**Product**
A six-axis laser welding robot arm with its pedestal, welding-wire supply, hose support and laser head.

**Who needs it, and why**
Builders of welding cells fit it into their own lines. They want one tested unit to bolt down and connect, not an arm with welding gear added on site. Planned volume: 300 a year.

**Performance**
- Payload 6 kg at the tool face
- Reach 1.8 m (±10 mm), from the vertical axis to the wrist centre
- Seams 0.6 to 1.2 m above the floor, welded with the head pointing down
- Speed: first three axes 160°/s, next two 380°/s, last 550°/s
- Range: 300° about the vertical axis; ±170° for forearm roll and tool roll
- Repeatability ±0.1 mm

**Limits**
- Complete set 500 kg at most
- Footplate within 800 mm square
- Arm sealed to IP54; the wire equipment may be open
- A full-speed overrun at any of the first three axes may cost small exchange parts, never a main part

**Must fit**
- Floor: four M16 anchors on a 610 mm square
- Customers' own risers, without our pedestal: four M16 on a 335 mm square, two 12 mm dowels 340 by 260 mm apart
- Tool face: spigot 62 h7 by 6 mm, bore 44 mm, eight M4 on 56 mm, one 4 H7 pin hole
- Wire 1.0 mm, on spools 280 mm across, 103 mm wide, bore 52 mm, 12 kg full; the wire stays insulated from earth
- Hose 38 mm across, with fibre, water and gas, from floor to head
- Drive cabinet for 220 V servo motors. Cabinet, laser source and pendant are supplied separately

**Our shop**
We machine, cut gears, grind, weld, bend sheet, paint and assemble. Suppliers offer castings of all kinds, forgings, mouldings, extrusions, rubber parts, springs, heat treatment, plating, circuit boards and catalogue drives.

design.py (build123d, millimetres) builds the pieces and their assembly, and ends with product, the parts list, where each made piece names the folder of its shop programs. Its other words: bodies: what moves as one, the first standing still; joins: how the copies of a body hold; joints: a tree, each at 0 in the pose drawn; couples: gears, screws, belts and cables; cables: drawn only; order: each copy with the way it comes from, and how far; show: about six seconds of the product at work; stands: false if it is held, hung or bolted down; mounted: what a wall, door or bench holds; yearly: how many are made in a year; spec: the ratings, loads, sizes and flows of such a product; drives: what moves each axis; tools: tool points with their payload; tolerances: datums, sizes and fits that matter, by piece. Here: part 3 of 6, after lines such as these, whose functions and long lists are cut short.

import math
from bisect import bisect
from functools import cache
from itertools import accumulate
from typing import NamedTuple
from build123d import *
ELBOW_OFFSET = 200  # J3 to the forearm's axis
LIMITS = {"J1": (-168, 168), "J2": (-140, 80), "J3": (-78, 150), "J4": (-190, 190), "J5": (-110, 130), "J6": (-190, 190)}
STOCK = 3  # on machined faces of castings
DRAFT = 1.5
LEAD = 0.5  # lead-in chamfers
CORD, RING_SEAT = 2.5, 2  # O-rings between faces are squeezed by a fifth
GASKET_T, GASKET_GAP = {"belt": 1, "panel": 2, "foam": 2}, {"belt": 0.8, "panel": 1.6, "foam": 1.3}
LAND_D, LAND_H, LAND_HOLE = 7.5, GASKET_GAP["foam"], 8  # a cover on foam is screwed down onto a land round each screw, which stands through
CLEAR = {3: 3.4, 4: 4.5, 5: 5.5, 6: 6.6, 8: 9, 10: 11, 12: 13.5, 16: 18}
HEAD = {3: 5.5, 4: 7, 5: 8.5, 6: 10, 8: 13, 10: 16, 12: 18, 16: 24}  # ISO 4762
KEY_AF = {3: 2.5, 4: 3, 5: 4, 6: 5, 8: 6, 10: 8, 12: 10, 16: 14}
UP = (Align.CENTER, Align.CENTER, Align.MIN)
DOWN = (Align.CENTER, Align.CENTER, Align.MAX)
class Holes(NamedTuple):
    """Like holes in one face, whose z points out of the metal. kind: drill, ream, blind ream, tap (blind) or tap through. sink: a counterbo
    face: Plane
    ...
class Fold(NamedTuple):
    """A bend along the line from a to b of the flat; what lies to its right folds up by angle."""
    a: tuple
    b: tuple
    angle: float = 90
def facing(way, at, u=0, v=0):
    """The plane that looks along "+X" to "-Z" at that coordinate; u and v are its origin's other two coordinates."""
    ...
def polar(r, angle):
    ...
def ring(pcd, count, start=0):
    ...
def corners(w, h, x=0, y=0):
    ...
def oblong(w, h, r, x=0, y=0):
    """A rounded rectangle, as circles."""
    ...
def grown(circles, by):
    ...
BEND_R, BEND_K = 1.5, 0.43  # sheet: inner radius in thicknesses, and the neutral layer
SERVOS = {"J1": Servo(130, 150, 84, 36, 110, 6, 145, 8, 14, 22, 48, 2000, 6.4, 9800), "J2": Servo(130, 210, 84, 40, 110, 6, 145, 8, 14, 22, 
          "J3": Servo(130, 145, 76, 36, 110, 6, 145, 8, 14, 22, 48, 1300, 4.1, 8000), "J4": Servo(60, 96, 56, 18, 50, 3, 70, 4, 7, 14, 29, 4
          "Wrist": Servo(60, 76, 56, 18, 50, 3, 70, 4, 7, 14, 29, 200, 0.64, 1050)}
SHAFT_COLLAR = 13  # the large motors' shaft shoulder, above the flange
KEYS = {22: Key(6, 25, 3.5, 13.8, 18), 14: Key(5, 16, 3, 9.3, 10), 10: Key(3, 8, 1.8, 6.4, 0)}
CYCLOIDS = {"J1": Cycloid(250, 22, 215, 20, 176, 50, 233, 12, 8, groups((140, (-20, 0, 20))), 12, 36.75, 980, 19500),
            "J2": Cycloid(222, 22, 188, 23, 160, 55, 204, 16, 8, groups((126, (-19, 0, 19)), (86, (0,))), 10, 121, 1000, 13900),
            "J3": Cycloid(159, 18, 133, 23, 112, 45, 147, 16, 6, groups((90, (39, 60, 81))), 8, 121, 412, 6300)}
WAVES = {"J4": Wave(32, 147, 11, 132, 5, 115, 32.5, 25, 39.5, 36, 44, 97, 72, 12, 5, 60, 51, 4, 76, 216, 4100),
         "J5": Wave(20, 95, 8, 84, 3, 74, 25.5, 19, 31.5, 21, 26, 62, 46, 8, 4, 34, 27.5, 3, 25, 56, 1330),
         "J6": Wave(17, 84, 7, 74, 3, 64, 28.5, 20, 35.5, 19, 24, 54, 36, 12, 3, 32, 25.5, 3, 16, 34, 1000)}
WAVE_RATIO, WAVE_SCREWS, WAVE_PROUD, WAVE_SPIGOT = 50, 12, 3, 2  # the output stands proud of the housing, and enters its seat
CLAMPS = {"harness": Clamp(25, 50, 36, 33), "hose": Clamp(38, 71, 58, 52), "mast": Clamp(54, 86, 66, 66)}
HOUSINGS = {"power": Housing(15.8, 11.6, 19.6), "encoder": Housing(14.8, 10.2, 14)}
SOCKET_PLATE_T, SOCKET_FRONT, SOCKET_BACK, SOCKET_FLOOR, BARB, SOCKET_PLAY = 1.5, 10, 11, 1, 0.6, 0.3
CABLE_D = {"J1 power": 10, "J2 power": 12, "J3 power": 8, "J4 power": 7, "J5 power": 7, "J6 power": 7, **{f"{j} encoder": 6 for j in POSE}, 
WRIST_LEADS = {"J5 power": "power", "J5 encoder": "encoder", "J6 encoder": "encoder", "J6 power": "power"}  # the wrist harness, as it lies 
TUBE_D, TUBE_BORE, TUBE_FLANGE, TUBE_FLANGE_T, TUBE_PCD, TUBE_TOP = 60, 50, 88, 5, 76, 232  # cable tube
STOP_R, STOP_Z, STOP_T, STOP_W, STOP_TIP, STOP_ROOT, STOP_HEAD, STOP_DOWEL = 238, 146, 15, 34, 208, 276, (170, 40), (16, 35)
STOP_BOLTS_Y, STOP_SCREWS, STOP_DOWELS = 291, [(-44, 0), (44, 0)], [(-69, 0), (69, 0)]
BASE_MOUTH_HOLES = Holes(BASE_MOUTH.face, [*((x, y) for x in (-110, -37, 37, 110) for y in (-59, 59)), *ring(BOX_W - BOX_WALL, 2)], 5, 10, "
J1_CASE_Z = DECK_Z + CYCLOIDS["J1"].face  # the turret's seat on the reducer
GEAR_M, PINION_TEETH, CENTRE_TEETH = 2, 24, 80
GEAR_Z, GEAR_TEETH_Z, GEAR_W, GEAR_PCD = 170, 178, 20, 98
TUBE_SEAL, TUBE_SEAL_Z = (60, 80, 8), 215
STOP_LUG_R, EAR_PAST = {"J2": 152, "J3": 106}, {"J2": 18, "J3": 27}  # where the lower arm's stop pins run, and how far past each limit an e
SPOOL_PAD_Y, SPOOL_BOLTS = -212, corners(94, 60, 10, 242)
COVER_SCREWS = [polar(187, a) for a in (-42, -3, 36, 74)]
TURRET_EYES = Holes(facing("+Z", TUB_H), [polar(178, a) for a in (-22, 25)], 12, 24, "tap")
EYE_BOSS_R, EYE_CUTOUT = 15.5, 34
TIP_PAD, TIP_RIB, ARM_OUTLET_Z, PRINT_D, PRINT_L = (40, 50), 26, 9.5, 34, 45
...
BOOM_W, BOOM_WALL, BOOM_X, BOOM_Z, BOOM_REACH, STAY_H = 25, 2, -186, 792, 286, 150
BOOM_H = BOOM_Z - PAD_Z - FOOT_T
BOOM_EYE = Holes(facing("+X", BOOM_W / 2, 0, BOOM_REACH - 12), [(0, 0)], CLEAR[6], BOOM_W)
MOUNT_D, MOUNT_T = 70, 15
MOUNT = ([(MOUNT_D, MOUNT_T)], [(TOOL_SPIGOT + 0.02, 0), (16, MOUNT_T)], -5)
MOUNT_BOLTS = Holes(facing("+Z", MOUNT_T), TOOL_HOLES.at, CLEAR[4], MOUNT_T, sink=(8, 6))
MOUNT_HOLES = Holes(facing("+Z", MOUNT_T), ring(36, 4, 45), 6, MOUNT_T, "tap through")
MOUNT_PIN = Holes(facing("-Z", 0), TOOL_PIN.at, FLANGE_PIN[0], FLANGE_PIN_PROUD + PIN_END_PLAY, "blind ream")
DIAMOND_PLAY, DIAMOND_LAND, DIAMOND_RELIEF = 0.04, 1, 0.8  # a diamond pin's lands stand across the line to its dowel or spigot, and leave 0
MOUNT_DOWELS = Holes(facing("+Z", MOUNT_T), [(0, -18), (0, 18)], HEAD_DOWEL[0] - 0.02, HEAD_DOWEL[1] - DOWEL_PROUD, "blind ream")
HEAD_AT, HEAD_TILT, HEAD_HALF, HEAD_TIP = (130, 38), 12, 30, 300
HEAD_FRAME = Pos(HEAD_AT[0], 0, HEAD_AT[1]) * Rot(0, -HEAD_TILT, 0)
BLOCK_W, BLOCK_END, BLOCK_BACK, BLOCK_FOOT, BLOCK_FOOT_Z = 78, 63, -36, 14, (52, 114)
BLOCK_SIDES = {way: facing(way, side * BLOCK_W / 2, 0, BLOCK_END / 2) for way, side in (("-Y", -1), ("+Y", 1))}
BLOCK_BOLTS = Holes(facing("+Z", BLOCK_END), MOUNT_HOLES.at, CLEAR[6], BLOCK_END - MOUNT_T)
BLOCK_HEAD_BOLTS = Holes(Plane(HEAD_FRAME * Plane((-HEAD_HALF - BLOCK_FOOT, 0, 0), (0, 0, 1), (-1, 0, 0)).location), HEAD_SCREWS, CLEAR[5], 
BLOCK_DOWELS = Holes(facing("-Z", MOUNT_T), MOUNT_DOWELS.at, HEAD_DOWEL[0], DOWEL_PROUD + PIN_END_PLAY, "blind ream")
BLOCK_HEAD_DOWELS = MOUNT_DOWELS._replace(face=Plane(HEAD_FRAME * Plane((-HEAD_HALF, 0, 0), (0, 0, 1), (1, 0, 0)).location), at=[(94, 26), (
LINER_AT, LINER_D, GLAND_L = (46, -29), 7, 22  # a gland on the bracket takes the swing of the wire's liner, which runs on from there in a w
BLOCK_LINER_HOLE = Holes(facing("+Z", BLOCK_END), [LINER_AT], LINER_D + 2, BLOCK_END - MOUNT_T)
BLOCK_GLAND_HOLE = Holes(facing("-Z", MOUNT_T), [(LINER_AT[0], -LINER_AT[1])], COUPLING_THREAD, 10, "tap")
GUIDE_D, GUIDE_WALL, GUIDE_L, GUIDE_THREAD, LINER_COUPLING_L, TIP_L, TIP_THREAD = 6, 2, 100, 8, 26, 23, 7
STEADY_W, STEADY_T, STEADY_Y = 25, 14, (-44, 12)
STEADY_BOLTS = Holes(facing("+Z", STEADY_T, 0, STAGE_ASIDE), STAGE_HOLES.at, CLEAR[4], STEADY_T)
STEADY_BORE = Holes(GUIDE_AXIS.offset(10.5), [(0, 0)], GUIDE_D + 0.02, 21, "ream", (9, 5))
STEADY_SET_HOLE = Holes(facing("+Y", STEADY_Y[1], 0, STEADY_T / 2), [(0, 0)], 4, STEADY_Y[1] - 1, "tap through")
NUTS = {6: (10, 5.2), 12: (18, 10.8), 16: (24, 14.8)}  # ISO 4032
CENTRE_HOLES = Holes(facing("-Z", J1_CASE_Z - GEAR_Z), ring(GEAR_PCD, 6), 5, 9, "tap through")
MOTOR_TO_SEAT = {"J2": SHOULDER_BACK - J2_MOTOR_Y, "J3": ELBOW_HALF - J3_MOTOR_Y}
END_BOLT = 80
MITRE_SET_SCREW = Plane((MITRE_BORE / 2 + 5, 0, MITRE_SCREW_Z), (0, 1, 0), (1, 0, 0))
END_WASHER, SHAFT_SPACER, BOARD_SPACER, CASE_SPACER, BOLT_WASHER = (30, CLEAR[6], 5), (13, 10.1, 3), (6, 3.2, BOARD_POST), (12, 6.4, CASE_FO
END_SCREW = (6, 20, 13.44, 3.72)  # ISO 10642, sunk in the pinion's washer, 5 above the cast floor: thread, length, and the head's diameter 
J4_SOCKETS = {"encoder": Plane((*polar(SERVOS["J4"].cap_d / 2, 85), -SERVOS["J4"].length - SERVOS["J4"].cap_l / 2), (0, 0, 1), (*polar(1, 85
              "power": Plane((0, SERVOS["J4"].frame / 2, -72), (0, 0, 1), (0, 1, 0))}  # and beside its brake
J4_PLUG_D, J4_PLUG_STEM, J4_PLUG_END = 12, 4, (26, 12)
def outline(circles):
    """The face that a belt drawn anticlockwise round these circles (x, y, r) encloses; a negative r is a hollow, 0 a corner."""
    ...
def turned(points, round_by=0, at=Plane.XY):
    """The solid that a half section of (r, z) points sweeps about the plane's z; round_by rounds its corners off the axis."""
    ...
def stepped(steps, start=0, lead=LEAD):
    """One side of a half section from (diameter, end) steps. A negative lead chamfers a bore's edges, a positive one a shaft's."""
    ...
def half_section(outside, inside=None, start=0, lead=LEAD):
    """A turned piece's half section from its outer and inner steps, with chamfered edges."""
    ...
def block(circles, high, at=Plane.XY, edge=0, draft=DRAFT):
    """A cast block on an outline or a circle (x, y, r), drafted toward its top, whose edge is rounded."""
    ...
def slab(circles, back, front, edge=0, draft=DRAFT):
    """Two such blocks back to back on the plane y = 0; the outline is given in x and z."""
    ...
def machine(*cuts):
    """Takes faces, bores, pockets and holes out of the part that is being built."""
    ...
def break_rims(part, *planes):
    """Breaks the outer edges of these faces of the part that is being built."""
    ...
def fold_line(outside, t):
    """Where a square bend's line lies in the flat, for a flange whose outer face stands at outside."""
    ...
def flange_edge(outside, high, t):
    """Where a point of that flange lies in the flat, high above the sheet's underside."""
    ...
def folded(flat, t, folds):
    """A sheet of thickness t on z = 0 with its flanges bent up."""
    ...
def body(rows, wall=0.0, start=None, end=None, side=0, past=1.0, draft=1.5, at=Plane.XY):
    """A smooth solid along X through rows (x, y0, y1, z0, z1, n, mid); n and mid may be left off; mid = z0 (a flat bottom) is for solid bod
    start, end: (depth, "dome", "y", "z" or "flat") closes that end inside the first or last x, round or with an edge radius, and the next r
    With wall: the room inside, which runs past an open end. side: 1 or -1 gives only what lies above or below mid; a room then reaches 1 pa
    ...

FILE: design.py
# ================================================================ elbow
@cache
def elbow_outside():
    along = facing("-X", 0, 0, ELBOW_OFFSET)
    with BuildPart() as part:
        add(slab(WEB, WEB_HALF, WEB_HALF, 15))
        add(slab([(0, 0, ELBOW_R), (89, 70, 8)], ELBOW_HALF - 2, ELBOW_HALF, 4))
        add(block([(0, 0, 81)], 12, facing("+Y", ELBOW_HALF + STOCK - 12)))
        add(turned([(0, 125), (BARREL_R - 0.5, 125), (BARREL_R - 0.5, 270), (COLLAR_R, 279), (COLLAR_R, STOCK - BARREL_FRONT), (0, STOCK + 6 - BARREL_FRONT)], 2, along))
        case = Solid.extrude(belt_plane(CASE_FRONT - 5) * outline(BELT_CASE), (CASE_RIM - CASE_FRONT + 16, 0, 0))
        add(case.intersect(slab(oblong(CASE_RIM + 6 - CASE_FRONT, 220, 5, (CASE_RIM + 6 + CASE_FRONT) / 2, ELBOW_OFFSET), 90, 180)).solids())
        add([slab(oblong(28, 40, 6, x, PAD_Z + STOCK + 1 - 20), 34, 34, 2) for x, _ in PAD_SCREWS[1:3]])  # two bosses carry the feeder's foot
        add(slab([(*PORT_AT, PORT_PLATE / 2 + 2.5)], PORT_Y + STOCK, PORT_Y + STOCK))
        for r, turn, wide, back, front in ((108, ELBOW_LUG_TURN, 14, 20, 20), (110, ELBOW_ZERO_TURN, 13, ELBOW_HALF - 2, 8)):  # lifting lug and zero mark
            add(slab([(*polar(r, turn), wide), (*polar(r - 20, turn), wide + 2)], back, front, 4))
        add(slab([(*polar(106, 134), 11)], 20, 20, 4))  # boss on the web's edge
        for limit, side in zip(LIMITS["J3"], (-1, 1)):  # ears that stop the buffer on the lower arm
            add(block(ELBOW_EAR, ELBOW_EAR_Y, Plane(facing("+Y", 0).location * Rot(0, 0, 90 - limit - side * EAR_PAST["J3"])), 3))
        add(turned([(0, -70), (ELBOW_RECESS + 2, -70), (ELBOW_RECESS - 1, J3_MOTOR_Y - STOCK), (0, J3_MOTOR_Y - STOCK)], 2, facing("+Y", 0)), mode=Mode.SUBTRACT)
    return part.part


@cache
def elbow_bore():
    """The room of the J3 drive's input gears, open to both sides."""
    return turned([(0, -60), (47, -60), (48.5, -6), (62, -5), (59.5, 90), (0, 90)], 2, facing("+Y", 0))


@cache
def elbow_room():
    """The hollow of web and barrel, open at the two cable ports and toward the forearm."""
    with BuildPart() as part:
        add(slab(WEB_ROOM, WEB_HALF - WEB_WALL, WEB_HALF - WEB_WALL, 8))
        add(turned([(0, CASE_WALL - CASE_FLOOR), (66, CASE_WALL - CASE_FLOOR), (66, 236), (54, 247), (54, 360), (0, 360)], 4, facing("-X", 0, 0, ELBOW_OFFSET)))
        add(slab([(*PORT_AT, PORT_D / 2 + 1)], 85, 85))
    return part.part


@cache
def make_elbow_housing():
    with BuildPart() as part:
        add(elbow_outside())
        add([elbow_room(), elbow_bore()], mode=Mode.SUBTRACT)
        machine(*ELBOW_CUTS)
    return part.part


@cache
def cover_outside(kind):
    """A shallow lid over a belt."""
    shape, _, high = CAST_COVERS[kind]
    return block(grown(shape, 0.2), high + STOCK, facing("+Z", -STOCK), 8, 4)


@cache
def cover_room(kind):
    """Its hollow, which leaves a boss round each screw's recess."""
    shape, screws, high = CAST_COVERS[kind]
    with BuildPart() as part:
        add(block(grown(shape, -COVER_WALL - 1), high - COVER_WALL + STOCK + 1, facing("+Z", -STOCK - 1), 4, 4))
        bosses = [grown(notch(*screw), COVER_WALL) for screw in screws] + [GAUGE_PAD] * (kind == "side")
        add([block(boss, high + 10, facing("+Z", -10), draft=0) for boss in bosses], mode=Mode.SUBTRACT)
    return part.part


def lands(holes):
    """What a cover stands on under its screws."""
    return [block([(0, 0, LAND_D / 2)], LAND_H, facing("-Z", 0, *p), draft=0) for p in holes.at]


@cache
def make_belt_cover():
    with BuildPart() as part:
        add(cover_outside("belt"))
        add(cover_room("belt"), mode=Mode.SUBTRACT)
        machine(COVER_SOLE, *BELT_COVER_CUTS)
    return part.part


@cache
def make_side_cover():
    with BuildPart() as part:
        add(cover_outside("side"))
        add(cover_room("side"), mode=Mode.SUBTRACT)
        machine(COVER_SOLE)
        add(lands(SIDE_COVER_CUTS[-1]))
        machine(*SIDE_COVER_CUTS)
    return part.part


# ================================================================ forearm and wrist
def waist(y0, y1, lean):
    """A prism along x between y0 and y1 at z = 0, whose sides lean out above and below; or in, if lean is negative."""
    by = 70 * math.tan(math.radians(lean))
    return Solid.extrude(Face(Wire.make_polygon([(-80, y, z) for y, z in [(y1, 0), (y1 + by, 70), (y0 - by, 70), (y0, 0), (y0 - by, -70), (y1 + by, -70)]])), (350, 0, 0))


@cache
def forearm_outside():
    across = lambda face: Solid.extrude(facing("-Y", 80) * face, (0, -160, 0))
    throat = across(Face(Wire.make_polygon([*FORK_THROAT, (-70, 62), (-70, -62)])))
    gap = throat.intersect(waist(-FORK_GAP, FORK_GAP, DRAFT)).solids()[0].cut(across(Face(Wire.make_circle(FORK_R - 2.5))))
    sides = FORK_HALF + STOCK + 1
    with BuildPart() as part:
        add(across(outline(FORK)).intersect(waist(-sides, sides, -DRAFT)).solids())
        add(body(NECK))
        add(block(grown(HATCH, 1), LEAD_Z - HATCH_Z + STOCK + 10, facing("-Z", LEAD_Z + 10), 2))
        add(turned([(0, ROOT_X - ROOT_T - 5), (ROOT_R, ROOT_X - ROOT_T), (ROOT_R, ROOT_X + STOCK), (0, ROOT_X + STOCK + 6)], 3, facing("+X", 0)))
        add(gap, mode=Mode.SUBTRACT)
        add(throat.intersect(waist(*BOSS_Y, DRAFT)).solids(), mode=Mode.SUBTRACT)
    return part.part


@cache
def forearm_room():
    """The hollow for the two wrist motors and their leads, open at each motor's window and at the root."""
    with BuildPart() as part:
        add(slab([(72, 0, 5), (108, ROOM_FLOOR + 5, 5), (232, ROOM_FLOOR + 10, 10), (232, 37, 10), (81, 42, 5)], FORK_GAP, FORK_GAP, 4, 0))
        add(turned([(0, 220), (NECK_BORE - 3, 220), (NECK_BORE + 3, 238), (NECK_BORE + 3, 252), (NECK_BORE - 0.8, 310), (NECK_BORE, ROOT_X + 70), (0, ROOT_X + 70)], 3, facing("+X", 0)))
        for way, side, x in SIDES.values():
            add(Solid.make_cylinder(25, 60, facing(way, side * 40, x)))
    return part.part


@cache
def make_forearm():
    with BuildPart() as part:
        add(forearm_outside())
        add(forearm_room(), mode=Mode.SUBTRACT)
        machine(*FOREARM_CUTS)
        break_rims(part, *(cheek.face for cheek in FORK_FACES.values()), ROOT_FACE.face)
    return part.part


@cache
def wrist_casting():
    low = WAVE_SPIGOT - J5_OUTPUT
    with BuildPart() as part:
        add(slab([(0, 0, WRIST_R + 0.5), (-62, 24, 8), (-62, -24, 8)], WRIST_SIDE - 4, low - 2, 5))
        add(slab([(0, 0, WRIST_R + 1)], WRIST_SIDE + STOCK, low + STOCK))
        add(turned([(0, NOSE_BACK - 3.5), (NOSE_R, NOSE_BACK + 1), (NOSE_R, J6_SEAT + STOCK), (0, J6_SEAT + STOCK + 3)], 3, facing("-X", 0)))
    return part.part


@cache
def make_wrist_housing():
    with BuildPart() as part:
        add(wrist_casting())
        machine(*WRIST_CUTS)
    return part.part


# ================================================================ gears, shafts, pulleys and other turned pieces
def gear_outline(teeth):
    """Involute teeth of 20 degrees, one of them on +x."""
    pitch, involute = GEAR_M * teeth / 2, lambda a: math.tan(a) - a
    base, tip, root = pitch * math.cos(math.radians(20)), pitch + GEAR_M, pitch - 1.25 * GEAR_M
    half = lambda r: math.degrees((math.pi * GEAR_M / 2 - BACKLASH) / (2 * pitch) + involute(math.radians(20)) - involute(math.acos(min(base / r, 1))))
    low, edges = max(root, base), []
    for turn in (360 * k / teeth for k in range(teeth)):
        flank = lambda side: [polar(r, turn + side * half(r)) for r in (low, (low + tip) / 2, tip)]
        before, after = polar(root, turn - half(low)), polar(root, turn + half(low))
        edges += [Edge.make_three_point_arc(*flank(-1)), Edge.make_line(flank(-1)[2], flank(1)[2]), Edge.make_three_point_arc(*flank(1)), Edge.make_line(after, polar(root, turn + 360 / teeth - half(low)))]
        if low > root:
            edges += [Edge.make_line(before, flank(-1)[0]), Edge.make_line(flank(1)[0], after)]
    return Face(Wire(edges))


def tooth_gaps(teeth, z, wide):
    gaps = Face(Wire.make_circle(GEAR_M * (teeth + 4) / 2), [gear_outline(teeth).outer_wire()])
    return Solid.extrude(gaps.translate((0, 0, z)), (0, 0, wide))


def keyway(shaft, z, length):
    key = KEYS[shaft]
    return Solid.make_box(key.to, key.wide, length, Plane((0, -key.wide / 2, z)))


def groove_side(teeth):
    """One side of an HTD groove on +x: the centre of its bottom, the two ends of its flank, the centre of the radius at the rim, and where that runs out."""
    rim = teeth * BELT_PITCH / math.tau - BELT_LAND
    bottom, up, out = Vector(rim - GROOVE_DEPTH + GROOVE_R, 0), Vector(polar(1, GROOVE_FLARE)), Vector(polar(1, GROOVE_FLARE + 90))
    beside = bottom + out * (GROOVE_R + GROOVE_TIP)
    flank = math.sqrt((rim - GROOVE_TIP) ** 2 - beside.dot(out) ** 2) - beside.dot(up)
    tip = beside + up * flank
    return bottom, bottom + out * GROOVE_R, tip - out * GROOVE_TIP, tip, tip.normalized() * rim


def grooves(teeth, z, wide):
    """The grooves of an HTD pulley, one of them on +x."""
    bottom, foot, top, tip, rim = groove_side(teeth)
    shoulder, flipped = tip + ((top + rim) / 2 - tip).normalized() * GROOVE_TIP, lambda p: Vector(p.X, -p.Y)
    edges = [Edge.make_three_point_arc(foot, bottom - Vector(GROOVE_R, 0), flipped(foot)), Edge.make_line(rim * 1.1, flipped(rim) * 1.1)]
    for side in (Vector, flipped):
        edges += [Edge.make_line(side(foot), side(top)), Edge.make_three_point_arc(side(top), side(shoulder), side(rim)), Edge.make_line(side(rim), side(rim) * 1.1)]
    groove = Solid.extrude(Face(Wire(edges)).translate((0, 0, z)), (0, 0, wide))
    return [groove.rotate(Axis.Z, 360 * k / teeth) for k in range(teeth)]


@cache
def make_pinion():
    with BuildPart() as part:
        add(turned(half_section(*PINION)))
        add([tooth_gaps(PINION_TEETH, 0, PINION_W), keyway(SERVOS["J1"].shaft, 0, PINION_L)], mode=Mode.SUBTRACT)
    return part.part


@cache
def make_centre_gear():
    with BuildPart() as part:
        add(turned(half_section(*CENTRE_GEAR)))
        machine(CENTRE_GEAR_BOLTS)
        add(tooth_gaps(CENTRE_TEETH, GEAR_TEETH_Z, GEAR_W), mode=Mode.SUBTRACT)
    return part.part


def tube_outside(stock=0):
    """The outer side of the cable tube's half section, with this stock on the stem's diameter."""
    (flange, (stem, top)), (ramp, angle) = CABLE_TUBE[0], TUBE_RAMP
    return stepped([flange, (stem + stock, top)], CABLE_TUBE[2], 1)[:-2] + [((stem + stock) / 2, top - ramp), ((stem + stock) / 2 - ramp * math.tan(math.radians(angle)), top)]


@cache
def make_cable_tube():
    with BuildPart() as part:
        add(turned(tube_outside() + stepped(*CABLE_TUBE[1:], -1)[::-1]))
        machine(CABLE_TUBE_BOLTS)
    return part.part


@cache
def make_drive_shaft():
    with BuildPart() as part:
        add(turned(half_section(*J4_SHAFT, 0.3)))
        machine(J4_SHAFT_BOLTS, J4_SHAFT_HOLES)
    return part.part


def large_pulley(joint):
    with BuildPart() as part:
        add(turned(half_section(*PULLEYS[joint], 0.3)))
        machine(PULLEY_BOLTS[joint])
        add(grooves(DRIVEN_TEETH, -PULLEY_SEAT, PULLEY_W), mode=Mode.SUBTRACT)
    return part.part


@cache
def make_j4_pulley():
    return large_pulley("J4")


@cache
def make_driven_pulley():
    return large_pulley("J5")


def stop_pin(joint):
    with BuildPart() as part:
        add(turned(half_section(*STOP_PINS[joint], 1)))
        machine(STOP_PIN_ZEROS[joint])
    return part.part


@cache
def make_shoulder_stop_pin():
    return stop_pin("J2")


@cache
def make_elbow_stop_pin():
    return stop_pin("J3")


@cache
def make_forearm_adapter():
    with BuildPart() as part:
        add(turned(half_section(*ADAPTER)))
        machine(ADAPTER_BOLTS, ADAPTER_HOLES, ADAPTER_ZERO)
    return part.part


@cache
def make_cable_sleeve():
    with BuildPart() as part:
        add(turned(stepped([(SLEEVE_D, SLEEVE_L)], lead=0) + stepped([(SLEEVE_D - 2 * SLEEVE_WALL, SLEEVE_L)], lead=-LEAD)[::-1]))
    return part.part


@cache
def make_bearing_seat():
    with BuildPart() as part:
        add(turned(half_section(*BEARING_SEAT)))
        machine(BEARING_SEAT_BOLTS)
    return part.part


@cache
def make_cross_shaft():
    with BuildPart() as part:
        add(turned(half_section(*CROSS_SHAFT, 0.3)))
        with Locations((0, 0, CROSS_SHAFT[0][-1][1])):  # centre hole
            Cone(0, 1.15, 2, align=DOWN, mode=Mode.SUBTRACT)
        machine(MITRE_FLAT, PULLEY_FLAT, MITRE_KEYWAY, PULLEY_KEYWAY)
    return part.part


@cache
def make_stub_shaft():
    with BuildPart() as part:
        add(turned(half_section(*STUB_SHAFT, 0.3)))
        machine(STUB_SHAFT_RECESS, STUB_SHAFT_BOLTS, MITRE_FLAT, MITRE_KEYWAY)
    return part.part


@cache
def make_tool_flange():
    with BuildPart() as part:
        add(turned(half_section(*TOOL_FLANGE)))
        machine(TOOL_FLANGE_BOLTS, TOOL_HOLES, TOOL_PIN, TOOL_ZERO)
    return part.part


@cache
def make_head_mount():
    with BuildPart() as part:
        add(turned(half_section(*MOUNT)))
        machine(MOUNT_BOLTS, MOUNT_HOLES, MOUNT_PIN, MOUNT_DOWELS)
    return part.part


# ================================================================ milled pieces, wire guide and battery cover
def stop_block_flat():
    (wide, deep), root = STOP_HEAD, STOP_ROOT - STOP_BOLTS_Y
    with BuildSketch() as flat:
        with Locations((0, root)):
            Rectangle(wide, deep, align=(Align.CENTER, Align.MIN))
            Rectangle(STOP_W, STOP_ROOT - STOP_TIP, align=(Align.CENTER, Align.MAX))
        fillet(flat.vertices(), 6)
    return flat.sketch


@cache
def make_stop_block():
    with BuildPart() as part:
        extrude(stop_block_flat(), STOP_T)
        machine(STOP_BLOCK_BOLTS, STOP_BLOCK_DOWELS, STOP_BLOCK_ZERO)
    return part.part


def head_bracket_outline():
    """Seen from the side, in x and z: the block on the mount, and the foot on the head."""
    foot = lambda back, z, r: (*tuple((HEAD_FRAME * Pos(-HEAD_HALF - back, 0, z)).position)[::2], r)
    top, end = BLOCK_FOOT_Z
    return outline([(BLOCK_BACK + 2, MOUNT_T + 2, 2), (LINER_AT[0] + 9, MOUNT_T + 4, 4), foot(3, top, 3), foot(3, end - 3, 3), foot(BLOCK_FOOT - 3, end - 3, 3), foot(BLOCK_FOOT + 9, 70, -9),
                    (LINER_AT[0] + 8, BLOCK_END + 9, -9), (BLOCK_BACK + 2, BLOCK_END - 2, 2)])


@cache
def make_head_bracket():
    with BuildPart() as part:
        extrude(facing("-Y", 0) * head_bracket_outline(), BLOCK_W / 2, both=True)
        break_rims(part, *BLOCK_SIDES.values())
        machine(BLOCK_BOLTS, BLOCK_HEAD_BOLTS, BLOCK_LINER_HOLE, BLOCK_GLAND_HOLE, BLOCK_DOWELS, BLOCK_HEAD_DOWELS)
    return part.part


@cache
def make_guide_steady():
    with BuildPart() as part:
        with Locations((0, sum(STEADY_Y) / 2)):
            Box(STEADY_W, STEADY_Y[1] - STEADY_Y[0], STEADY_T, align=UP)
        machine(STEADY_BOLTS, STEADY_BORE, STEADY_SET_HOLE)
    return part.part

@cache
def make_wire_guide():
    with BuildPart() as part:
        with BuildSketch():
            Circle(GUIDE_D / 2)
            Circle(GUIDE_D / 2 - GUIDE_WALL, mode=Mode.SUBTRACT)
        extrude(amount=GUIDE_L)
    return part.part


@cache
def battery_room():
    return block(oblong(*BATTERY_ROOM[:2], 3), BATTERY_ROOM[2], edge=1.5)


@cache
def make_battery_cover():
    long, wide, deep = BATTERY_ROOM
    with BuildPart() as part:
        add(block(BATTERY_COVER, BATTERY_EAR[1]))
        add(block(oblong(long + 2 * BATTERY_WALL, wide + 2 * BATTERY_WALL, 3 + BATTERY_WALL), deep + BATTERY_WALL, edge=1.5 + BATTERY_WALL))
        add(battery_room(), mode=Mode.SUBTRACT)
        add(lands(BATTERY_COVER_HOLES))
        fillet(part.edges().filter_by(GeomType.CIRCLE).filter_by(lambda edge: edge.is_closed).group_by(Axis.Z)[-1], BATTERY_LAND_FILLET)
        machine(BATTERY_COVER_HOLES._replace(d=CLEAR[4]))
    return part.part


# ================================================================ pedestal and boom
def box_tube(wide, wall, length, start=0, end=0):
    """A square tube along z, whose ends slope across x by these angles."""
    with BuildPart() as part:
        with BuildSketch(Plane.XY.offset(-wide)):
            RectangleRounded(wide, wide, 2 * wall)
            RectangleRounded(wide - 2 * wall, wide - 2 * wall, wall, mode=Mode.SUBTRACT)
        extrude(amount=length + 2 * wide)
        split(bisect_by=Plane((0, 0, 0), z_dir=(-math.tan(math.radians(start)), 0, 1)), keep=Keep.TOP)
        split(bisect_by=Plane((0, 0, length), z_dir=(-math.tan(math.radians(end)), 0, 1)), keep=Keep.BOTTOM)
    return part.part


@cache
def make_column():
    return box_tube(COLUMN_W, COLUMN_WALL, COLUMN_H)


@cache
def make_brace():
    return box_tube(BRACE_W, BRACE_WALL, COLUMN_H / polar(1, BRACE_LEAN)[0], -BRACE_LEAN, -BRACE_LEAN)


@cache
def make_boom_post():
    return box_tube(BOOM_W, BOOM_WALL, BOOM_H, 0, 45)


@cache
def make_boom_stay():
    return box_tube(BOOM_W, BOOM_WALL, STAY_H)


@cache
def make_boom_arm():
    with BuildPart() as part:
        add(box_tube(BOOM_W, BOOM_WALL, BOOM_REACH, -45))
        machine(BOOM_EYE)
    return part.part


def plate_flat(wide):
    with BuildSketch() as flat:
        RectangleRounded(wide, wide, 10)
        Circle(VENT_D / 2, mode=Mode.SUBTRACT)
    return flat.sketch


@cache
def make_floor_plate():
    with BuildPart() as part:
        extrude(plate_flat(FLOOR_W), PEDESTAL_T)
        machine(FLOOR_HOLES)
        break_rims(part, FLOOR_HOLES.face)
    return part.part


@cache
def make_top_plate():
    with BuildPart() as part:
        extrude(plate_flat(TOP_W), TOP_T + STOCK)
        machine(TOP_FACE, TOP_HOLES, TOP_DOWELS)
        break_rims(part, TOP_FACE.face, TOP_UNDER)
    return part.part


# ================================================================ sheet pieces
def connector_plate_flat():
    with BuildSketch() as flat:
        RectangleRounded(PANEL_W, PANEL_H, 5)
        with Locations(*BASE_MOUTH_HOLES.at):
            Circle(CLEAR[5] / 2, mode=Mode.SUBTRACT)
        for at, cutout in zip(PLUG_AT, PLUG_CUTOUTS):
            with Locations(at):
                RectangleRounded(*cutout, 2, mode=Mode.SUBTRACT)
        with Locations(EARTH_AT):
            Circle(CLEAR[6] / 2, mode=Mode.SUBTRACT)
        with Locations(SOCKET_AT):
            Circle(SOCKET_D / 2 + 0.2, mode=Mode.SUBTRACT)
        with Locations(BACKUP_LEAD_AT):
            Circle(SMALL_GROMMET[0] / 2, mode=Mode.SUBTRACT)
    return flat.sketch


@cache
def make_connector_plate():
    with BuildPart() as part:
        extrude(connector_plate_flat(), PANEL_T)
        machine(PANEL_PLUG_HOLES, PANEL_BOARD_HOLES, PANEL_PACK_HOLES, PANEL_COVER_HOLES)
    return part.part


def turret_cover_flat():
    with BuildSketch() as flat:
        Circle(TURRET_COVER_R)
        Polygon(*TURRET_COVER, align=None, mode=Mode.INTERSECT)
        fillet(flat.vertices(), 6)
        Circle(TUBE_ENTRY_D / 2, mode=Mode.SUBTRACT)
        with Locations((MAST_X, 0)):
            Circle(MAST_DRAIN / 2, mode=Mode.SUBTRACT)
        with Locations(*COVER_SCREWS):
            Circle(CLEAR[5] / 2, mode=Mode.SUBTRACT)
        with Locations(*TURRET_EYES.at):
            Circle(EYE_CUTOUT / 2, mode=Mode.SUBTRACT)
        with Locations(Pos(*HARNESS_CLAMP_AT) * Rot(0, 0, 90)), Locations(*HARNESS_CLAMP_HOLES.at):
            Circle(HARNESS_CLAMP_HOLES.d / 2, mode=Mode.SUBTRACT)
    return flat.sketch


@cache
def make_turret_cover():
    with BuildPart() as part:
        extrude(turret_cover_flat(), TURRET_COVER_T)
    return part.part


@cache
def make_cable_mast():
    with BuildPart() as part:
        add(box_tube(MAST_W, MAST_WALL, MAST_H, 0, MAST_MITRE))
        machine(MAST_HOLES, MAST_SPACER_HOLES)
    return part.part


def mast_plate_flat():
    with BuildSketch() as flat:
        RectangleRounded(*MAST_PLATE, 8)
    return flat.sketch


@cache
def make_mast_plate():
    with BuildPart() as part:
        extrude(mast_plate_flat(), MAST_PLATE_T)
        machine(MAST_PLATE_HOLES)
    return part.part


def round_cover_flat(d, holes):
    with BuildSketch() as flat:
        Circle(d / 2)
        Circle(GROMMET_HOLE / 2, mode=Mode.SUBTRACT)
        with Locations(*holes.at):
            Circle(CLEAR[holes.d] / 2, mode=Mode.SUBTRACT)
    return flat.sketch


@cache
def make_shoulder_cover():
    with BuildPart() as part:
        extrude(round_cover_flat(*ROUND_COVERS["J2"]), COVER_T)
    return part.part


@cache
def make_elbow_cover():
    with BuildPart() as part:
        extrude(round_cover_flat(*ROUND_COVERS["J3"]), COVER_T)
    return part.part


@cache
def make_port_plate():
    with BuildPart() as part:
        extrude(round_cover_flat(*ROUND_COVERS["port"]), COVER_T)
    return part.part


def motor_plate_flat(long):
    with BuildSketch() as flat:
        RectangleRounded(long, PLATE_W, 6)
        Circle(SERVOS["Wrist"].pilot / 2 + 0.2, mode=Mode.SUBTRACT)
        with Locations(*PLATE_SCREWS):  # slots, to tension the belt
            SlotCenterToCenter(PLATE_SLIDE, CLEAR[4], mode=Mode.SUBTRACT)
    return flat.sketch


@cache
def make_motor_plate():
    with BuildPart() as part:
        extrude(motor_plate_flat(PLATE_L), PLATE_T)
        machine(MOTOR_PLATE_HOLES)
    return part.part


@cache
def make_j4_motor_plate():
    with BuildPart() as part:
        extrude(motor_plate_flat(J4_PLATE_L), PLATE_T)
        machine(MOTOR_PLATE_HOLES)
    return part.part


def socket_cutout(name):
    housing = HOUSINGS[WRIST_LEADS[name]]
    return outline(oblong(housing.wide + SOCKET_PLAY, housing.high + SOCKET_PLAY, 0.5))


def on_socket_plate(name):
    """A socket's place round the J4 axis; its latch looks inward."""
    return Rot(0, 0, ELBOW_SOCKETS[name]) * Pos(SOCKET_R, 0) * Rot(0, 0, -90)


def socket_plate_flat():
    with BuildSketch() as flat:
        add(outline([(*SOCKET_SCREWS[0], 7), *((*polar(SOCKET_R, a), 13) for a in ELBOW_SOCKETS.values()), (*SOCKET_SCREWS[1], 7), (0, 0, 14 - SOCKET_R)]))
        add([on_socket_plate(name) * socket_cutout(name) for name in WRIST_LEADS], mode=Mode.SUBTRACT)
        with Locations(*SOCKET_SCREWS):
            Circle(CLEAR[4] / 2, mode=Mode.SUBTRACT)
    return flat.sketch


@cache
def make_socket_plate():
    with BuildPart() as part:
        extrude(socket_plate_flat(), SOCKET_PLATE_T)
    return part.part


def sleeve_bridge_flat():
    with BuildSketch() as flat:
        add(outline([(0, 0, SLEEVE_D / 2 + 6), *((*p, 7) for p in BRIDGE_POSTS)]))
        Circle(SLEEVE_D / 2 + 0.05, mode=Mode.SUBTRACT)
        with Locations(*BRIDGE_POSTS):
            Circle(CLEAR[4] / 2 + 0.25, mode=Mode.SUBTRACT)  # room to centre the sleeve in the shaft
    return flat.sketch


@cache
def make_sleeve_bridge():
    with BuildPart() as part:
        extrude(sleeve_bridge_flat(), BRIDGE_T)
    return part.part


SOCKET_BRACKET_Z = HATCH_Z + HATCH_LEDGE - SOCKET_PLATE_T
SOCKET_BRACKET_FOLDS = [Fold(*((fold_line(0, SOCKET_PLATE_T), side * SOCKET_BRACKET_W / 2) for side in (-1, 1)))]


def socket_bracket_flat():
    """The sockets' face is x = 0."""
    top, row = (flange_edge(0, high, SOCKET_PLATE_T) for high in (SOCKET_BRACKET_H, LEAD_Z - SOCKET_BRACKET_Z))
    with BuildSketch() as flat:
        with Locations(((top - SOCKET_FOOT) / 2, 0)):
            RectangleRounded(top + SOCKET_FOOT, SOCKET_BRACKET_W, 3)
        add([Pos(row, y) * Rot(0, 0, 90) * socket_cutout(name) for name, y in FOREARM_SOCKETS.items()], mode=Mode.SUBTRACT)
        with Locations(*[(x - SOCKETS_X, y) for x, y in HATCH_BRACKET_HOLES.at]):
            Circle(CLEAR[3] / 2, mode=Mode.SUBTRACT)
    return flat.sketch


@cache
def make_socket_bracket():
    with BuildPart() as part:
        add(folded(socket_bracket_flat(), SOCKET_PLATE_T, SOCKET_BRACKET_FOLDS))
    return part.part


def hatch_cover_flat():
    with BuildSketch() as flat:
        add(outline(HATCH))
        with Locations(*HATCH_SCREWS):
            Circle(CLEAR[4] / 2, mode=Mode.SUBTRACT)
    return flat.sketch


@cache
def make_hatch_cover():
    with BuildPart() as part:
        extrude(hatch_cover_flat(), COVER_T)
    return part.part


def on_bracket(x, z):
    """A point of the turret, on the leaning spool bracket."""
    return tuple(Vector(x - SPOOL_AT[0], z - SPOOL_AT[1]).rotate(Axis.Z, SPOOL_LEAN))[:2]


BRACKET_FOLDS = [Fold((BRACKET_ARM, fold_line(BRACKET_TOP, ARM_T)), (BRACKET_LEFT, fold_line(BRACKET_TOP, ARM_T)))]


def spool_bracket_flat():
    end, (x, z, r) = flange_edge(BRACKET_TOP, BRACKET_FLANGE, ARM_T), BRACKET_FORK
    toe = lambda u, v: (*on_bracket(u, v), 4)
    heel = (BRACKET_RIGHT - 4, (BRACKET_SOLE + 4 - SPOOL_AT[1] + (BRACKET_RIGHT - 4) * polar(1, SPOOL_LEAN)[1]) / polar(1, SPOOL_LEAN)[0], 4)
    with BuildSketch() as flat:
        add(outline([(BRACKET_LEFT + 4, -273, 4), toe(-48, BRACKET_SOLE + 4), toe(x - r - 8, BRACKET_SOLE + 4), (*on_bracket(x, z), -r), toe(x + r + 8, BRACKET_SOLE + 4), heel,
                     (BRACKET_RIGHT + 5, BRACKET_NECK - 5, -5), (BRACKET_ARM - 3, BRACKET_NECK + 3, 3), (BRACKET_ARM - 12, end - 12, 12), (BRACKET_LEFT + 12, end - 12, 12)]))
        with Locations(*[on_bracket(*p) for p in SPOOL_BOLTS]):
            Circle(CLEAR[8] / 2, mode=Mode.SUBTRACT)
        with Locations((0, 0), (CONDUIT_AT[0], flange_edge(BRACKET_TOP, CONDUIT_AT[1], ARM_T))):
            Circle(CLEAR[COUPLING_THREAD] / 2, mode=Mode.SUBTRACT)
    return flat.sketch


@cache
def make_spool_bracket():
    with BuildPart() as part:
        add(folded(spool_bracket_flat(), ARM_T, BRACKET_FOLDS))
    return part.part


FOOT_FOLDS = [Fold((FOOT_X[side > 0], side * fold_line(FOOT_HALF, FOOT_T)), (FOOT_X[side < 0], side * fold_line(FOOT_HALF, FOOT_T))) for side in (-1, 1)]


def feeder_foot_flat():
    side = [(x, flange_edge(FOOT_HALF, high, FOOT_T)) for x, high in FOOT_SIDE]
    with BuildSketch() as flat:
        Polygon(*[(x, -y) for x, y in side], *side[::-1], align=None)
        with Locations(*PAD_SCREWS):
            Circle(CLEAR[8] / 2, mode=Mode.SUBTRACT)
    return flat.sketch


@cache
def make_feeder_foot():
    with BuildPart() as part:
        add(folded(feeder_foot_flat(), FOOT_T, FOOT_FOLDS))
    return part.part


def tray_folds(w, h, t, sides=4):
    """The bends of a tray: the two along y first."""
    # the corners' gaps are closed by a weld that isn't drawn
    a, b, short = fold_line(w / 2, t), fold_line(h / 2, t), t * (BEND_R + 1) + 0.5
    u, v = w / 2 - short, h / 2 - short * (sides == 4)
    return [Fold((a, -v), (a, v)), Fold((-a, v), (-a, -v)), Fold((u, b), (-u, b)), Fold((-u, -b), (u, -b))][:sides]


def tray_flat(w, h, deep, t):
    short = 2 * t * (BEND_R + 1) + 1
    with BuildSketch() as flat:
        RectangleRounded(2 * flange_edge(w / 2, deep, t), h - short, 2)
        RectangleRounded(w - short, 2 * flange_edge(h / 2, deep, t), 2)
    return flat.sketch


def feeder_frame_flat():
    with BuildSketch() as flat:
        add(tray_flat(FRAME_W, FRAME_H, FRAME_DEEP, FRAME_T))
        with Locations(FEED_MOTOR_AT):
            Circle(FEED_MOTOR_D / 2 + 2, mode=Mode.SUBTRACT)
        with Locations(*FEED_SCREWS):
            Circle(BUSH_HOLE / 2, mode=Mode.SUBTRACT)
        with Locations(*[(side * flange_edge(FRAME_W / 2, WIRE_Z, FRAME_T), WIRE_Y) for side in (-1, 1)]):
            Circle(CLEAR[COUPLING_THREAD] / 2, mode=Mode.SUBTRACT)
    return flat.sketch


@cache
def make_feeder_frame():
    with BuildPart() as part:
        add(folded(feeder_frame_flat(), FRAME_T, tray_folds(FRAME_W, FRAME_H, FRAME_T)))
        machine(FRAME_CLAMP_HOLES, FRAME_CASE_HOLES)
    return part.part


def control_box_flat():
    with BuildSketch() as flat:
        add(tray_flat(CASE_W, CASE_H, CASE_DEEP, CASE_T))
        with Locations(CASE_DISPLAY_HOLES.face.origin):
            RectangleRounded(*DISPLAY_WINDOW, 4, mode=Mode.SUBTRACT)
        with Locations(*[(x, flange_edge(CASE_H / 2, y - CASE_FACE_Y, CASE_T)) for x, y in CASE_FEET]):
            Circle(CLEAR[6] / 2, mode=Mode.SUBTRACT)
        with Locations(*corners(2 * flange_edge(CASE_W / 2, CASE_DEEP - LID_SCREW_IN, CASE_T), LID_SCREW_SPAN)):
            Circle(CLEAR[3] / 2 + 0.2, mode=Mode.SUBTRACT)
    return flat.sketch


@cache
def make_control_box():
    with BuildPart() as part:
        add(folded(control_box_flat(), CASE_T, tray_folds(CASE_W, CASE_H, CASE_T)))
        machine(CASE_DISPLAY_HOLES)
    return part.part


def box_lid_flat():
    with BuildSketch() as flat:
        RectangleRounded(2 * flange_edge(LID_W / 2, LID_FLANGE, CASE_T), LID_H, 2)
        with Locations(LID_CABLE_AT):
            Circle(GROMMET_HOLE / 2, mode=Mode.SUBTRACT)
    return flat.sketch


@cache
def make_box_lid():
    with BuildPart() as part:
        add(folded(box_lid_flat(), CASE_T, tray_folds(LID_W, LID_H, CASE_T, 2)))
        machine(LID_BOARD_HOLES, *LID_SIDE_HOLES)
    return part.part


def gasket_flat(kind):
    outside, inside, holes, hole_d = GASKETS[kind]
    with BuildSketch() as flat:
        add(outline(outside))
        add(outline(inside), mode=Mode.SUBTRACT)
        with Locations(*holes.at):
            Circle(hole_d / 2, mode=Mode.SUBTRACT)
    return flat.sketch


@cache
def make_panel_gasket():
    with BuildPart() as part:
        extrude(gasket_flat("panel"), GASKET_T["panel"])
    return part.part


@cache
def make_belt_gasket():
    with BuildPart() as part:
        extrude(gasket_flat("belt"), GASKET_T["belt"])
    return part.part


@cache
def make_side_gasket():
    with BuildPart() as part:
        extrude(gasket_flat("side"), GASKET_T["foam"])
    return part.part


@cache
def make_battery_gasket():
    with BuildPart() as part:
        extrude(gasket_flat("battery"), GASKET_T["foam"])
    return part.part


def feeder_insulator_flat():
    with BuildSketch() as flat:
        add(outline(INSULATOR))
        with Locations(*FEED_SCREWS):
            Circle(BUSH_HOLE / 2, mode=Mode.SUBTRACT)
        with Locations(FEED_MOTOR_AT):
            Circle(FEED_MOTOR_D / 2, mode=Mode.SUBTRACT)
        with Locations((0, FRAME_CLAMP_Y - CLAMPS["hose"].span / 2)):  # room for the hose clamp's nut
            Circle(8, mode=Mode.SUBTRACT)
    return flat.sketch


@cache
def make_feeder_insulator():
    with BuildPart() as part:
        extrude(feeder_insulator_flat(), INSULATOR_T)
    return part.part


def bare_board(size):
    with BuildPart() as part:
        with BuildSketch():
            RectangleRounded(*size, BOARD_CORNER)
            with Locations(*board_holes(size)):
                Circle(1.6, mode=Mode.SUBTRACT)
        extrude(amount=BOARD_T)
    return part.part


@cache
def make_battery_board():
    return bare_board(BATTERY_BOARD)


@cache
def make_feeder_board():
    return bare_board(FEEDER_BOARD)


# ================================================================ bought parts
def sleeve(outside, inside, z0, z1):
    return turned([(inside / 2, z0), (outside / 2, z0), (outside / 2, z1), (inside / 2, z1)])


def hexagon(across, z0, z1):
    return Solid.extrude(Face(Wire.make_polygon([(*polar(across / math.sqrt(3), 60 * k), z0) for k in range(6)])), (0, 0, z1 - z0))


@cache
def make_cap_screw(d, length):
    with BuildPart() as part:
        add(turned([(0, -length), (0.4 * d, -length), (d / 2, 0.1 * d - length), (d / 2, 0), (HEAD[d] / 2, 0), (HEAD[d] / 2, 0.9 * d), (HEAD[d] / 2 - 0.1 * d, d), (0, d)]))
        add(hexagon(KEY_AF[d], 0.45 * d, d), mode=Mode.SUBTRACT)
    return part.part


@cache
def make_countersunk_screw(d, length, head, high):
    with BuildPart() as part:
        add(turned([(0, -length), (0.4 * d, -length), (d / 2, 0.1 * d - length), (d / 2, -high), (head / 2, 0), (0, 0)]))
        add(hexagon(KEY_AF[d] - 1, -2.5, 0), mode=Mode.SUBTRACT)
    return part.part


@cache
def make_end_washer():
    (outside, bore, thick), head = END_WASHER, END_SCREW[2]
    return turned([(bore / 2, 0), (outside / 2, 0), (outside / 2, thick), (head / 2, thick), (bore / 2, thick - (head - bore) / 2)])


@cache
def make_set_screw(d, length):
    with BuildPart() as part:
        add(turned([(0, -length), (0.38 * d, -length), (d / 2, 0.12 * d - length), (d / 2, 0), (0, 0)]))
        add(hexagon(d / 2, -min(d, length) / 2, 0), mode=Mode.SUBTRACT)
    return part.part


@cache
def make_nut(d):
    with BuildPart() as part:
        add(hexagon(NUTS[d][0], 0, NUTS[d][1]))
        Hole(d / 2)
    return part.part


@cache
def make_clinch_nut():
    return turned(half_section([(CLINCH_D, 0), (6.3, 1.5)], [(3, 1.5)], -0.9, 0))


@cache
def make_ring(outside, inside, length):
    """A washer or spacer."""
    return sleeve(outside, inside, 0, length)


@cache
def make_pin(d, length):
    """A dowel or stud."""
    return turned(half_section([(d, length)], lead=d / 10))


@cache
def make_diamond_pin(d, length, proud):
    """Its shank lies under z = 0; its head is relieved to two lands, which look along x."""
    head, wide = d - DIAMOND_PLAY, d - 2 * DIAMOND_RELIEF
    with BuildPart() as part:
        add(turned(half_section([(d, 0), (head, proud)], None, proud - length, d / 10)))
        with BuildSketch():
            Circle(d)
            land = math.sqrt(head ** 2 - DIAMOND_LAND ** 2) / 2
            tip = land * wide / (wide - DIAMOND_LAND)
            Polygon((tip, 0), (0, wide / 2), (-tip, 0), (0, -wide / 2), align=None, mode=Mode.SUBTRACT)
        extrude(amount=proud, mode=Mode.SUBTRACT)
    return part.part


@cache
def make_bearing_ring(size, outer):
    """The balls are drawn as a rib of the inner ring, which runs in the outer one's race"""
    bore, outside, wide = size
    land, race, gap = (bore + 0.32 * (outside - bore), bore + 0.7 * (outside - bore), 0.1 * outer)
    balls = stepped([(land + 2 * gap, 0.3 * wide - gap), (race + 2 * gap, 0.7 * wide + gap), (land + 2 * gap, wide)], lead=0)
    return turned(balls + stepped([(outside if outer else bore, wide)], lead=0)[::-1])


@cache
def make_o_ring(bore, cord=CORD):
    with BuildPart() as part:
        Torus((bore + cord) / 2, cord / 2)
    return part.part


@cache
def make_buffer(joint):
    return sleeve(BUFFER_D[joint], STOPS[joint].d - BUFFER_GRIP, 0, STOPS[joint].out)


@cache
def make_insulating_bush():
    return turned(half_section([(BUSH_HOLE - 0.2, 0), (BUSH_FLANGE, BUSH_T)], [(6.2, BUSH_T)], -BUSH_L, 0))


@cache
def make_lip_seal():
    bore, outside, wide = (v / 2 if k < 2 else v for k, v in enumerate(TUBE_SEAL))
    return turned([(outside, wide), (bore + 2, wide), (bore - 0.2, 2.5), (bore + 1, 1), (bore + 3.5, 2), (bore + 4, wide - 2), (outside - 2, wide - 2), (outside - 2, 0), (outside, 0)])


@cache
def make_key(shaft):
    key = KEYS[shaft]
    with BuildPart() as part:
        with BuildSketch(Plane((shaft / 2 - key.sink, 0, key.start + key.long / 2), (0, 0, 1), (1, 0, 0))):
            SlotOverall(key.long, key.wide)
        extrude(amount=key.wide)
    return part.part


def servo_rooms(s):
    """Along the motor: the stator's two ends, the brake's far end, and the bore that holds both."""
    brake = 0.22 * s.length
    return -s.flange_t - 4, -s.length + 8 + brake, -s.length + 6, 0.84 * s.frame

@cache
def make_servo_housing(name):
    s, large = SERVOS[name], SERVOS[name].frame > 100
    front, _, back, bore = servo_rooms(s)
    with BuildPart() as part:
        with BuildSketch():
            Rectangle(s.frame, s.frame)
            Circle(82 if large else 39, mode=Mode.INTERSECT)
            with PolarLocations(s.pcd / 2, 4, 45):
                Circle(CLEAR[s.screw] / 2, mode=Mode.SUBTRACT)
        extrude(amount=-s.flange_t)
        with BuildSketch(Plane.XY.offset(-s.flange_t)):  # the corners are open for the screws
            Rectangle(s.frame - 4 * large, s.frame - 4 * large)
            with PolarLocations(s.pcd / 2 + s.frame / 2 - HEAD[s.screw] / 2 - 1, 4, 45):
                RectangleRounded(s.frame, s.frame * (0.5 if large else 0.3), 0.1 * s.frame, mode=Mode.SUBTRACT)
        extrude(amount=s.flange_t - s.length)
        if large:
            for turn in (90, 180, 270):  # cooling ribs
                with Locations(Rot(0, 0, turn) * Pos(s.frame / 2 - 2, 0, -s.length / 2)):
                    with GridLocations(1, 12, 1, 5):
                        Box(6, 5, s.length - 70, mode=Mode.SUBTRACT)
            with Locations((s.frame / 2 + 4, 0, 36 - s.length)):  # terminal box, and the plugs for power and encoder
                Box(24, 52, 52)
            add(turned(half_section([(26, s.frame / 2 + 30), (20, s.frame / 2 + 38)]), at=facing("+X", 0, 0, 36 - s.length)))
            add(turned(half_section([(17, s.cap_d / 2 + 22)]), at=facing("+X", 0, 0, -s.length - s.cap_l / 2)))
        end = -s.length - s.cap_l
        add(turned([(0, -s.length), (s.cap_d / 2, -s.length), (s.cap_d / 2 - 1, end + 3), (s.cap_d / 2 - 4, end), (s.cap_d / 5, end), (s.cap_d / 5, end + 1), (0, end + 1)]))
        Cylinder(s.pilot / 2 - 0.01, s.pilot_l, align=UP)
        if large:
            add(sleeve(s.pilot + 2, s.pilot - 4, 1.4, 4.6), mode=Mode.SUBTRACT)
        add([sleeve(bore, 0, back, front), sleeve(s.cap_d - 9, 0, end + 4, -s.length), sleeve(s.shaft + 6.1 if large else s.shaft + 0.1, 0, -s.length, s.pilot_l)], mode=Mode.SUBTRACT)
        if name == "J4":
            machine(*(Holes(socket, [(0, 0)], J4_PLUG_D, J4_PLUG_STEM + 2) for socket in J4_SOCKETS.values()))
    return part.part


@cache
def make_servo_stator(name):
    front, rear, _, bore = servo_rooms(SERVOS[name])
    return turned([(0.3 * bore, rear + 2), (0.44 * bore, rear + 2), (0.44 * bore, rear + 10), (bore / 2, rear + 10), (bore / 2, front - 10), (0.44 * bore, front - 10), (0.44 * bore, front - 2), (0.3 * bore, front - 2)])


@cache
def make_servo_brake(name):
    s = SERVOS[name]
    _, rear, back, bore = servo_rooms(s)
    return sleeve(0.9 * bore, s.shaft + (6.2 if s.frame > 100 else 0.2), back, rear - 1)


@cache
def make_servo_encoder(name):
    s = SERVOS[name]
    return sleeve(0.6 * s.cap_d, 9.2, -s.length - s.cap_l + 7, -s.length)


@cache
def make_servo_rotor(name):
    s, large = SERVOS[name], SERVOS[name].frame > 100
    front, rear, _, bore = servo_rooms(s)
    journal = s.shaft + 6 * large
    steps = [(9, -s.length + 0.5), (journal, rear + 10), (0.6 * bore - 1, front - 10), (journal, SHAFT_COLLAR), (s.shaft, s.shaft_l)]
    with BuildPart() as part:
        add(turned(half_section(steps if large else steps[:3] + steps[4:], None, -s.length - s.cap_l + 9, 0)))
        add(make_key(s.shaft), mode=Mode.SUBTRACT)
        if large:
            add(sleeve(6, 0, s.shaft_l - 17, s.shaft_l), mode=Mode.SUBTRACT)
    return part.part


def carrier_holes(joint):
    c = CYCLOIDS[joint]
    return Holes(facing("+Z", c.face), c.bolts, c.bolt, 2 * c.bolt + 2, "tap through")


def case_holes(joint):
    c = CYCLOIDS[joint]
    return Holes(facing("+Z", c.flange_t), ring(c.pcd, c.count, 15 * (joint == "J1")), CLEAR[c.screw], c.flange_t)


@cache
def make_cycloid_case(joint):
    c = CYCLOIDS[joint]
    with BuildPart() as part:
        add(turned(half_section([(c.body - 0.02, -10), (c.body - 4, -6.8), (c.body - 0.02, 0), (c.flange, c.flange_t), (c.body - 0.02, c.face - 10)], [(c.carrier + 0.4, c.face - 10)], -c.below, 0)))
        machine(case_holes(joint))
    return part.part


@cache
def make_cycloid_carrier(joint):
    c = CYCLOIDS[joint]
    inside = [(78.4, c.face - 20), (TUBE_D + 6, c.face)] if joint == "J1" else [(22.4, c.face)]
    with BuildPart() as part:
        add(turned(half_section([(c.carrier - 0.02, c.face)], inside, 1 - c.below)))
        machine(carrier_holes(joint))
    return part.part


def input_end(joint):
    """Where the end bolt bears on the input gear."""
    return SERVOS[joint].shaft_l - MOTOR_TO_SEAT[joint] + END_BOLT - 15


@cache
def make_cycloid_input(joint):
    """J1's hollow centre shaft, or the input gear that sits on the motor's shaft."""
    c = CYCLOIDS[joint]
    with BuildPart() as part:
        if joint == "J1":
            top = J1_CASE_Z - GEAR_Z
            add(turned(half_section([(80, top), (112, top + 9), (78, c.face - 21)], [(TUBE_D + 5, c.face - 21)], top - 3.5)))
            machine(CENTRE_HOLES)
        else:
            collar, end = SHAFT_COLLAR - MOTOR_TO_SEAT[joint], SERVOS[joint].shaft_l - MOTOR_TO_SEAT[joint]
            add(turned(half_section([(36, -c.below - 1), (22, input_end(joint))], [(SERVOS[joint].shaft + 0.02, end + 0.5), (CLEAR[6], input_end(joint))], collar)))
            add(keyway(SERVOS[joint].shaft, collar, end - collar), mode=Mode.SUBTRACT)
    return part.part


def wave_holes(joint):
    """The flange's holes, and the threads of output and input."""
    w = WAVES[joint]
    return (Holes(facing("+Z", w.flange_t), ring(w.pcd, WAVE_SCREWS), CLEAR[w.screw], w.flange_t),
            Holes(facing("+Z", w.face), ring(w.out_pcd, w.out_count, 22.5 * (joint == "J5")), w.out_screw, 2 * w.out_screw + 1, "tap through"),
            Holes(facing("-Z", -w.input_end), ring(w.in_pcd, 6), w.in_screw, w.input_end - w.below - 0.4, "tap through"))


@cache
def make_wave_housing(joint):
    w = WAVES[joint]
    with BuildPart() as part:
        add(turned(half_section([(w.body - 0.02, 0), (w.flange, w.flange_t), (w.body - 0.02, w.face - WAVE_PROUD)], [(w.shaft + 0.4, 2), (w.out_d + 0.4, w.face - WAVE_PROUD)], -w.below)))
        machine(wave_holes(joint)[0])
    return part.part


@cache
def make_wave_output(joint):
    w = WAVES[joint]
    with BuildPart() as part:
        add(turned(half_section([(w.out_d - 0.02, w.face)], [(w.shaft + 0.4, w.face)], 2.2)))
        machine(wave_holes(joint)[1])
    return part.part


@cache
def make_wave_input(joint):
    w = WAVES[joint]
    with BuildPart() as part:
        add(turned(half_section([(w.in_d, -w.below - 0.4), (w.shaft, w.face - 1)], [(w.bore, w.face - 1)], -w.input_end, 0.3)))
        machine(wave_holes(joint)[2])
    return part.part


def pulley_set_screw(bore):
    return Plane((bore / 2 + 5, 0, PULLEY_HUB_L / 2), (0, 1, 0), (1, 0, 0))


@cache
def make_motor_pulley(bore, flanged=True):
    """Only the motor's pulley of a belt has flanges, so that the belt slides onto the other from the side."""
    teeth_z, outside = PULLEY_HUB_L + PULLEY_FLANGE_T, MOTOR_TEETH * BELT_PITCH / math.pi - 2 * BELT_LAND
    end = teeth_z + PULLEY_W + PULLEY_FLANGE_T
    steps = [(bore + 10, PULLEY_HUB_L), (36, teeth_z), (outside, teeth_z + PULLEY_W), (36, end)] if flanged else [(bore + 10, teeth_z), (outside, end)]
    with BuildPart() as part:
        add(turned(half_section(steps, [(bore + 0.02, end)], 0, 0)))
        add(grooves(MOTOR_TEETH, teeth_z, PULLEY_W if flanged else end - teeth_z), mode=Mode.SUBTRACT)
        machine(Holes(pulley_set_screw(bore), [(0, 0)], 4, 6))
        add(keyway(bore, 0, end).rotate(Axis.Z, 180), mode=Mode.SUBTRACT)  # across from the set screw
    return part.part


@cache
def make_belt(span, teeth):
    """Round a pulley of so many teeth at the origin, and the motor's at x = span."""
    r1, r2 = (n * BELT_PITCH / math.tau for n in (teeth, MOTOR_TEETH))
    slope = math.asin((r1 - r2) / span)
    wrap, run = r1 * (math.pi / 2 + slope), span * math.cos(slope)
    half = wrap + run + r2 * (math.pi / 2 - slope)

    def spot(s, u, deep):
        """On the belt's inside, u past the tooth that lies s along the pitch line."""
        side, s = (1, s + u) if 0 <= s + u <= half else (-1, half - abs(half - abs(s + u)))
        turn = math.pi - s / r1 if s < wrap else math.pi / 2 - slope - max(s - wrap - run, 0) / r2
        share = min(max((s - wrap) / run, 0), 1)
        r = r1 + (r2 - r1) * share + 0.03 - BELT_LAND - deep
        return span * share + r * math.cos(turn), side * r * math.sin(turn)
    count, crown = round(half / BELT_PITCH), TOOTH_H - TOOTH_R
    land = math.sqrt((TOOTH_R + TOOTH_ROOT) ** 2 - (crown - TOOTH_ROOT) ** 2)
    flank = [(land, 0), (land - 0.7 * TOOTH_ROOT, 0.3 * TOOTH_ROOT), (land - TOOTH_ROOT, TOOTH_ROOT + 0.03)]
    tooth = [*((-u, deep) for u, deep in flank), (0, TOOTH_H), *flank[::-1]]
    teeth_spots = [[spot(half * k / count, u, deep) for u, deep in tooth] for k in range(2 * count)]
    inside = Wire([edge for points, following in zip(teeth_spots, teeth_spots[1:] + teeth_spots[:1])
                   for edge in (*(Edge.make_three_point_arc(*points[k:k + 3]) for k in (0, 2, 4)), Edge.make_line(points[-1], following[0]))])
    with BuildPart() as part:
        extrude(Face(outline([(0, 0, r1 + BELT_BACK), (span, 0, r2 + BELT_BACK)]).outer_wire(), [inside]).translate((0, 0, -BELT_W / 2)), BELT_W, dir=(0, 0, 1))
    return part.part


@cache
def make_mitre_gear():
    """The cones' apex is the origin; a tooth lies on +x."""
    r = MITRE_M * MITRE_TEETH / 2
    inner = 1 - MITRE_FACE / (r * math.sqrt(2))
    spot = lambda out, across=0: Vector(r + out * MITRE_M / math.sqrt(2), across * MITRE_M, r - out * MITRE_M / math.sqrt(2))
    flank = [(-1.5, 0.95), (-0.6, 0.88), (0, 0.72), (0.5, 0.53), (1, 0.28)]
    heel = [spot(out, -w) for out, w in flank] + [spot(out, w) for out, w in flank[::-1]]
    tooth = Solid.make_loft([Wire.make_polygon(heel), Wire.make_polygon([p * inner for p in heel])], True)
    root, back, toe = spot(-1.25), spot(-3), spot(-2.2) * inner
    with BuildPart() as part:
        add(turned([(MITRE_BORE / 2, toe.Z), (toe.X, toe.Z), (root.X * inner, root.Z * inner), (root.X, root.Z), (back.X, back.Z), (10, back.Z), (10, MITRE_BACK), (MITRE_BORE / 2, MITRE_BACK)]))
        add([tooth.rotate(Axis.Z, 360 * k / MITRE_TEETH) for k in range(MITRE_TEETH)])
        machine(Holes(MITRE_SET_SCREW, [(0, 0)], 4, 6))
        add(keyway(MITRE_BORE, 0, MITRE_BACK).rotate(Axis.Z, 180), mode=Mode.SUBTRACT)
    return part.part


@cache
def make_grease_nipple():
    with BuildPart() as part:
        add(turned([(0, -5.5), (3, -5.5), (3, 3), (2, 4), (2, 7), (3.2, 8.5), (2, 11), (0, 11)]))
        add(hexagon(7, 0, 3))
    return part.part


@cache
def make_core_plug():
    return turned(half_section([(PRINT_D + 2 * BUFFER_GRIP, 0), (PRINT_D + 5, 2)], None, -9))


@cache
def make_sleeve_bush():
    outside, long, flange, flange_t = SLEEVE_BUSH
    return turned(half_section([(outside, 0), (flange, flange_t)], [(SLEEVE_D + 0.2, flange_t)], flange_t - long, 0.3))


def split_grip(outside, flange, long, leads):
    """Its holes are cut 0.4 under their cables, and are drawn as stretched."""
    with BuildPart() as part:
        add(turned(half_section([(outside, 0), (flange, GRIP_FLANGE)], None, -long)))
        for name, at in leads.items():
            with Locations(at):
                Hole(CABLE_D.get(name, CLAMPS["harness"].bore) / 2)
    return part.part


@cache
def make_cable_grip():
    return split_grip(SLEEVE_D - 2 * SLEEVE_WALL + GRIP_SQUEEZE, SLEEVE_D + 2, GRIP_L, IN_SLEEVE)
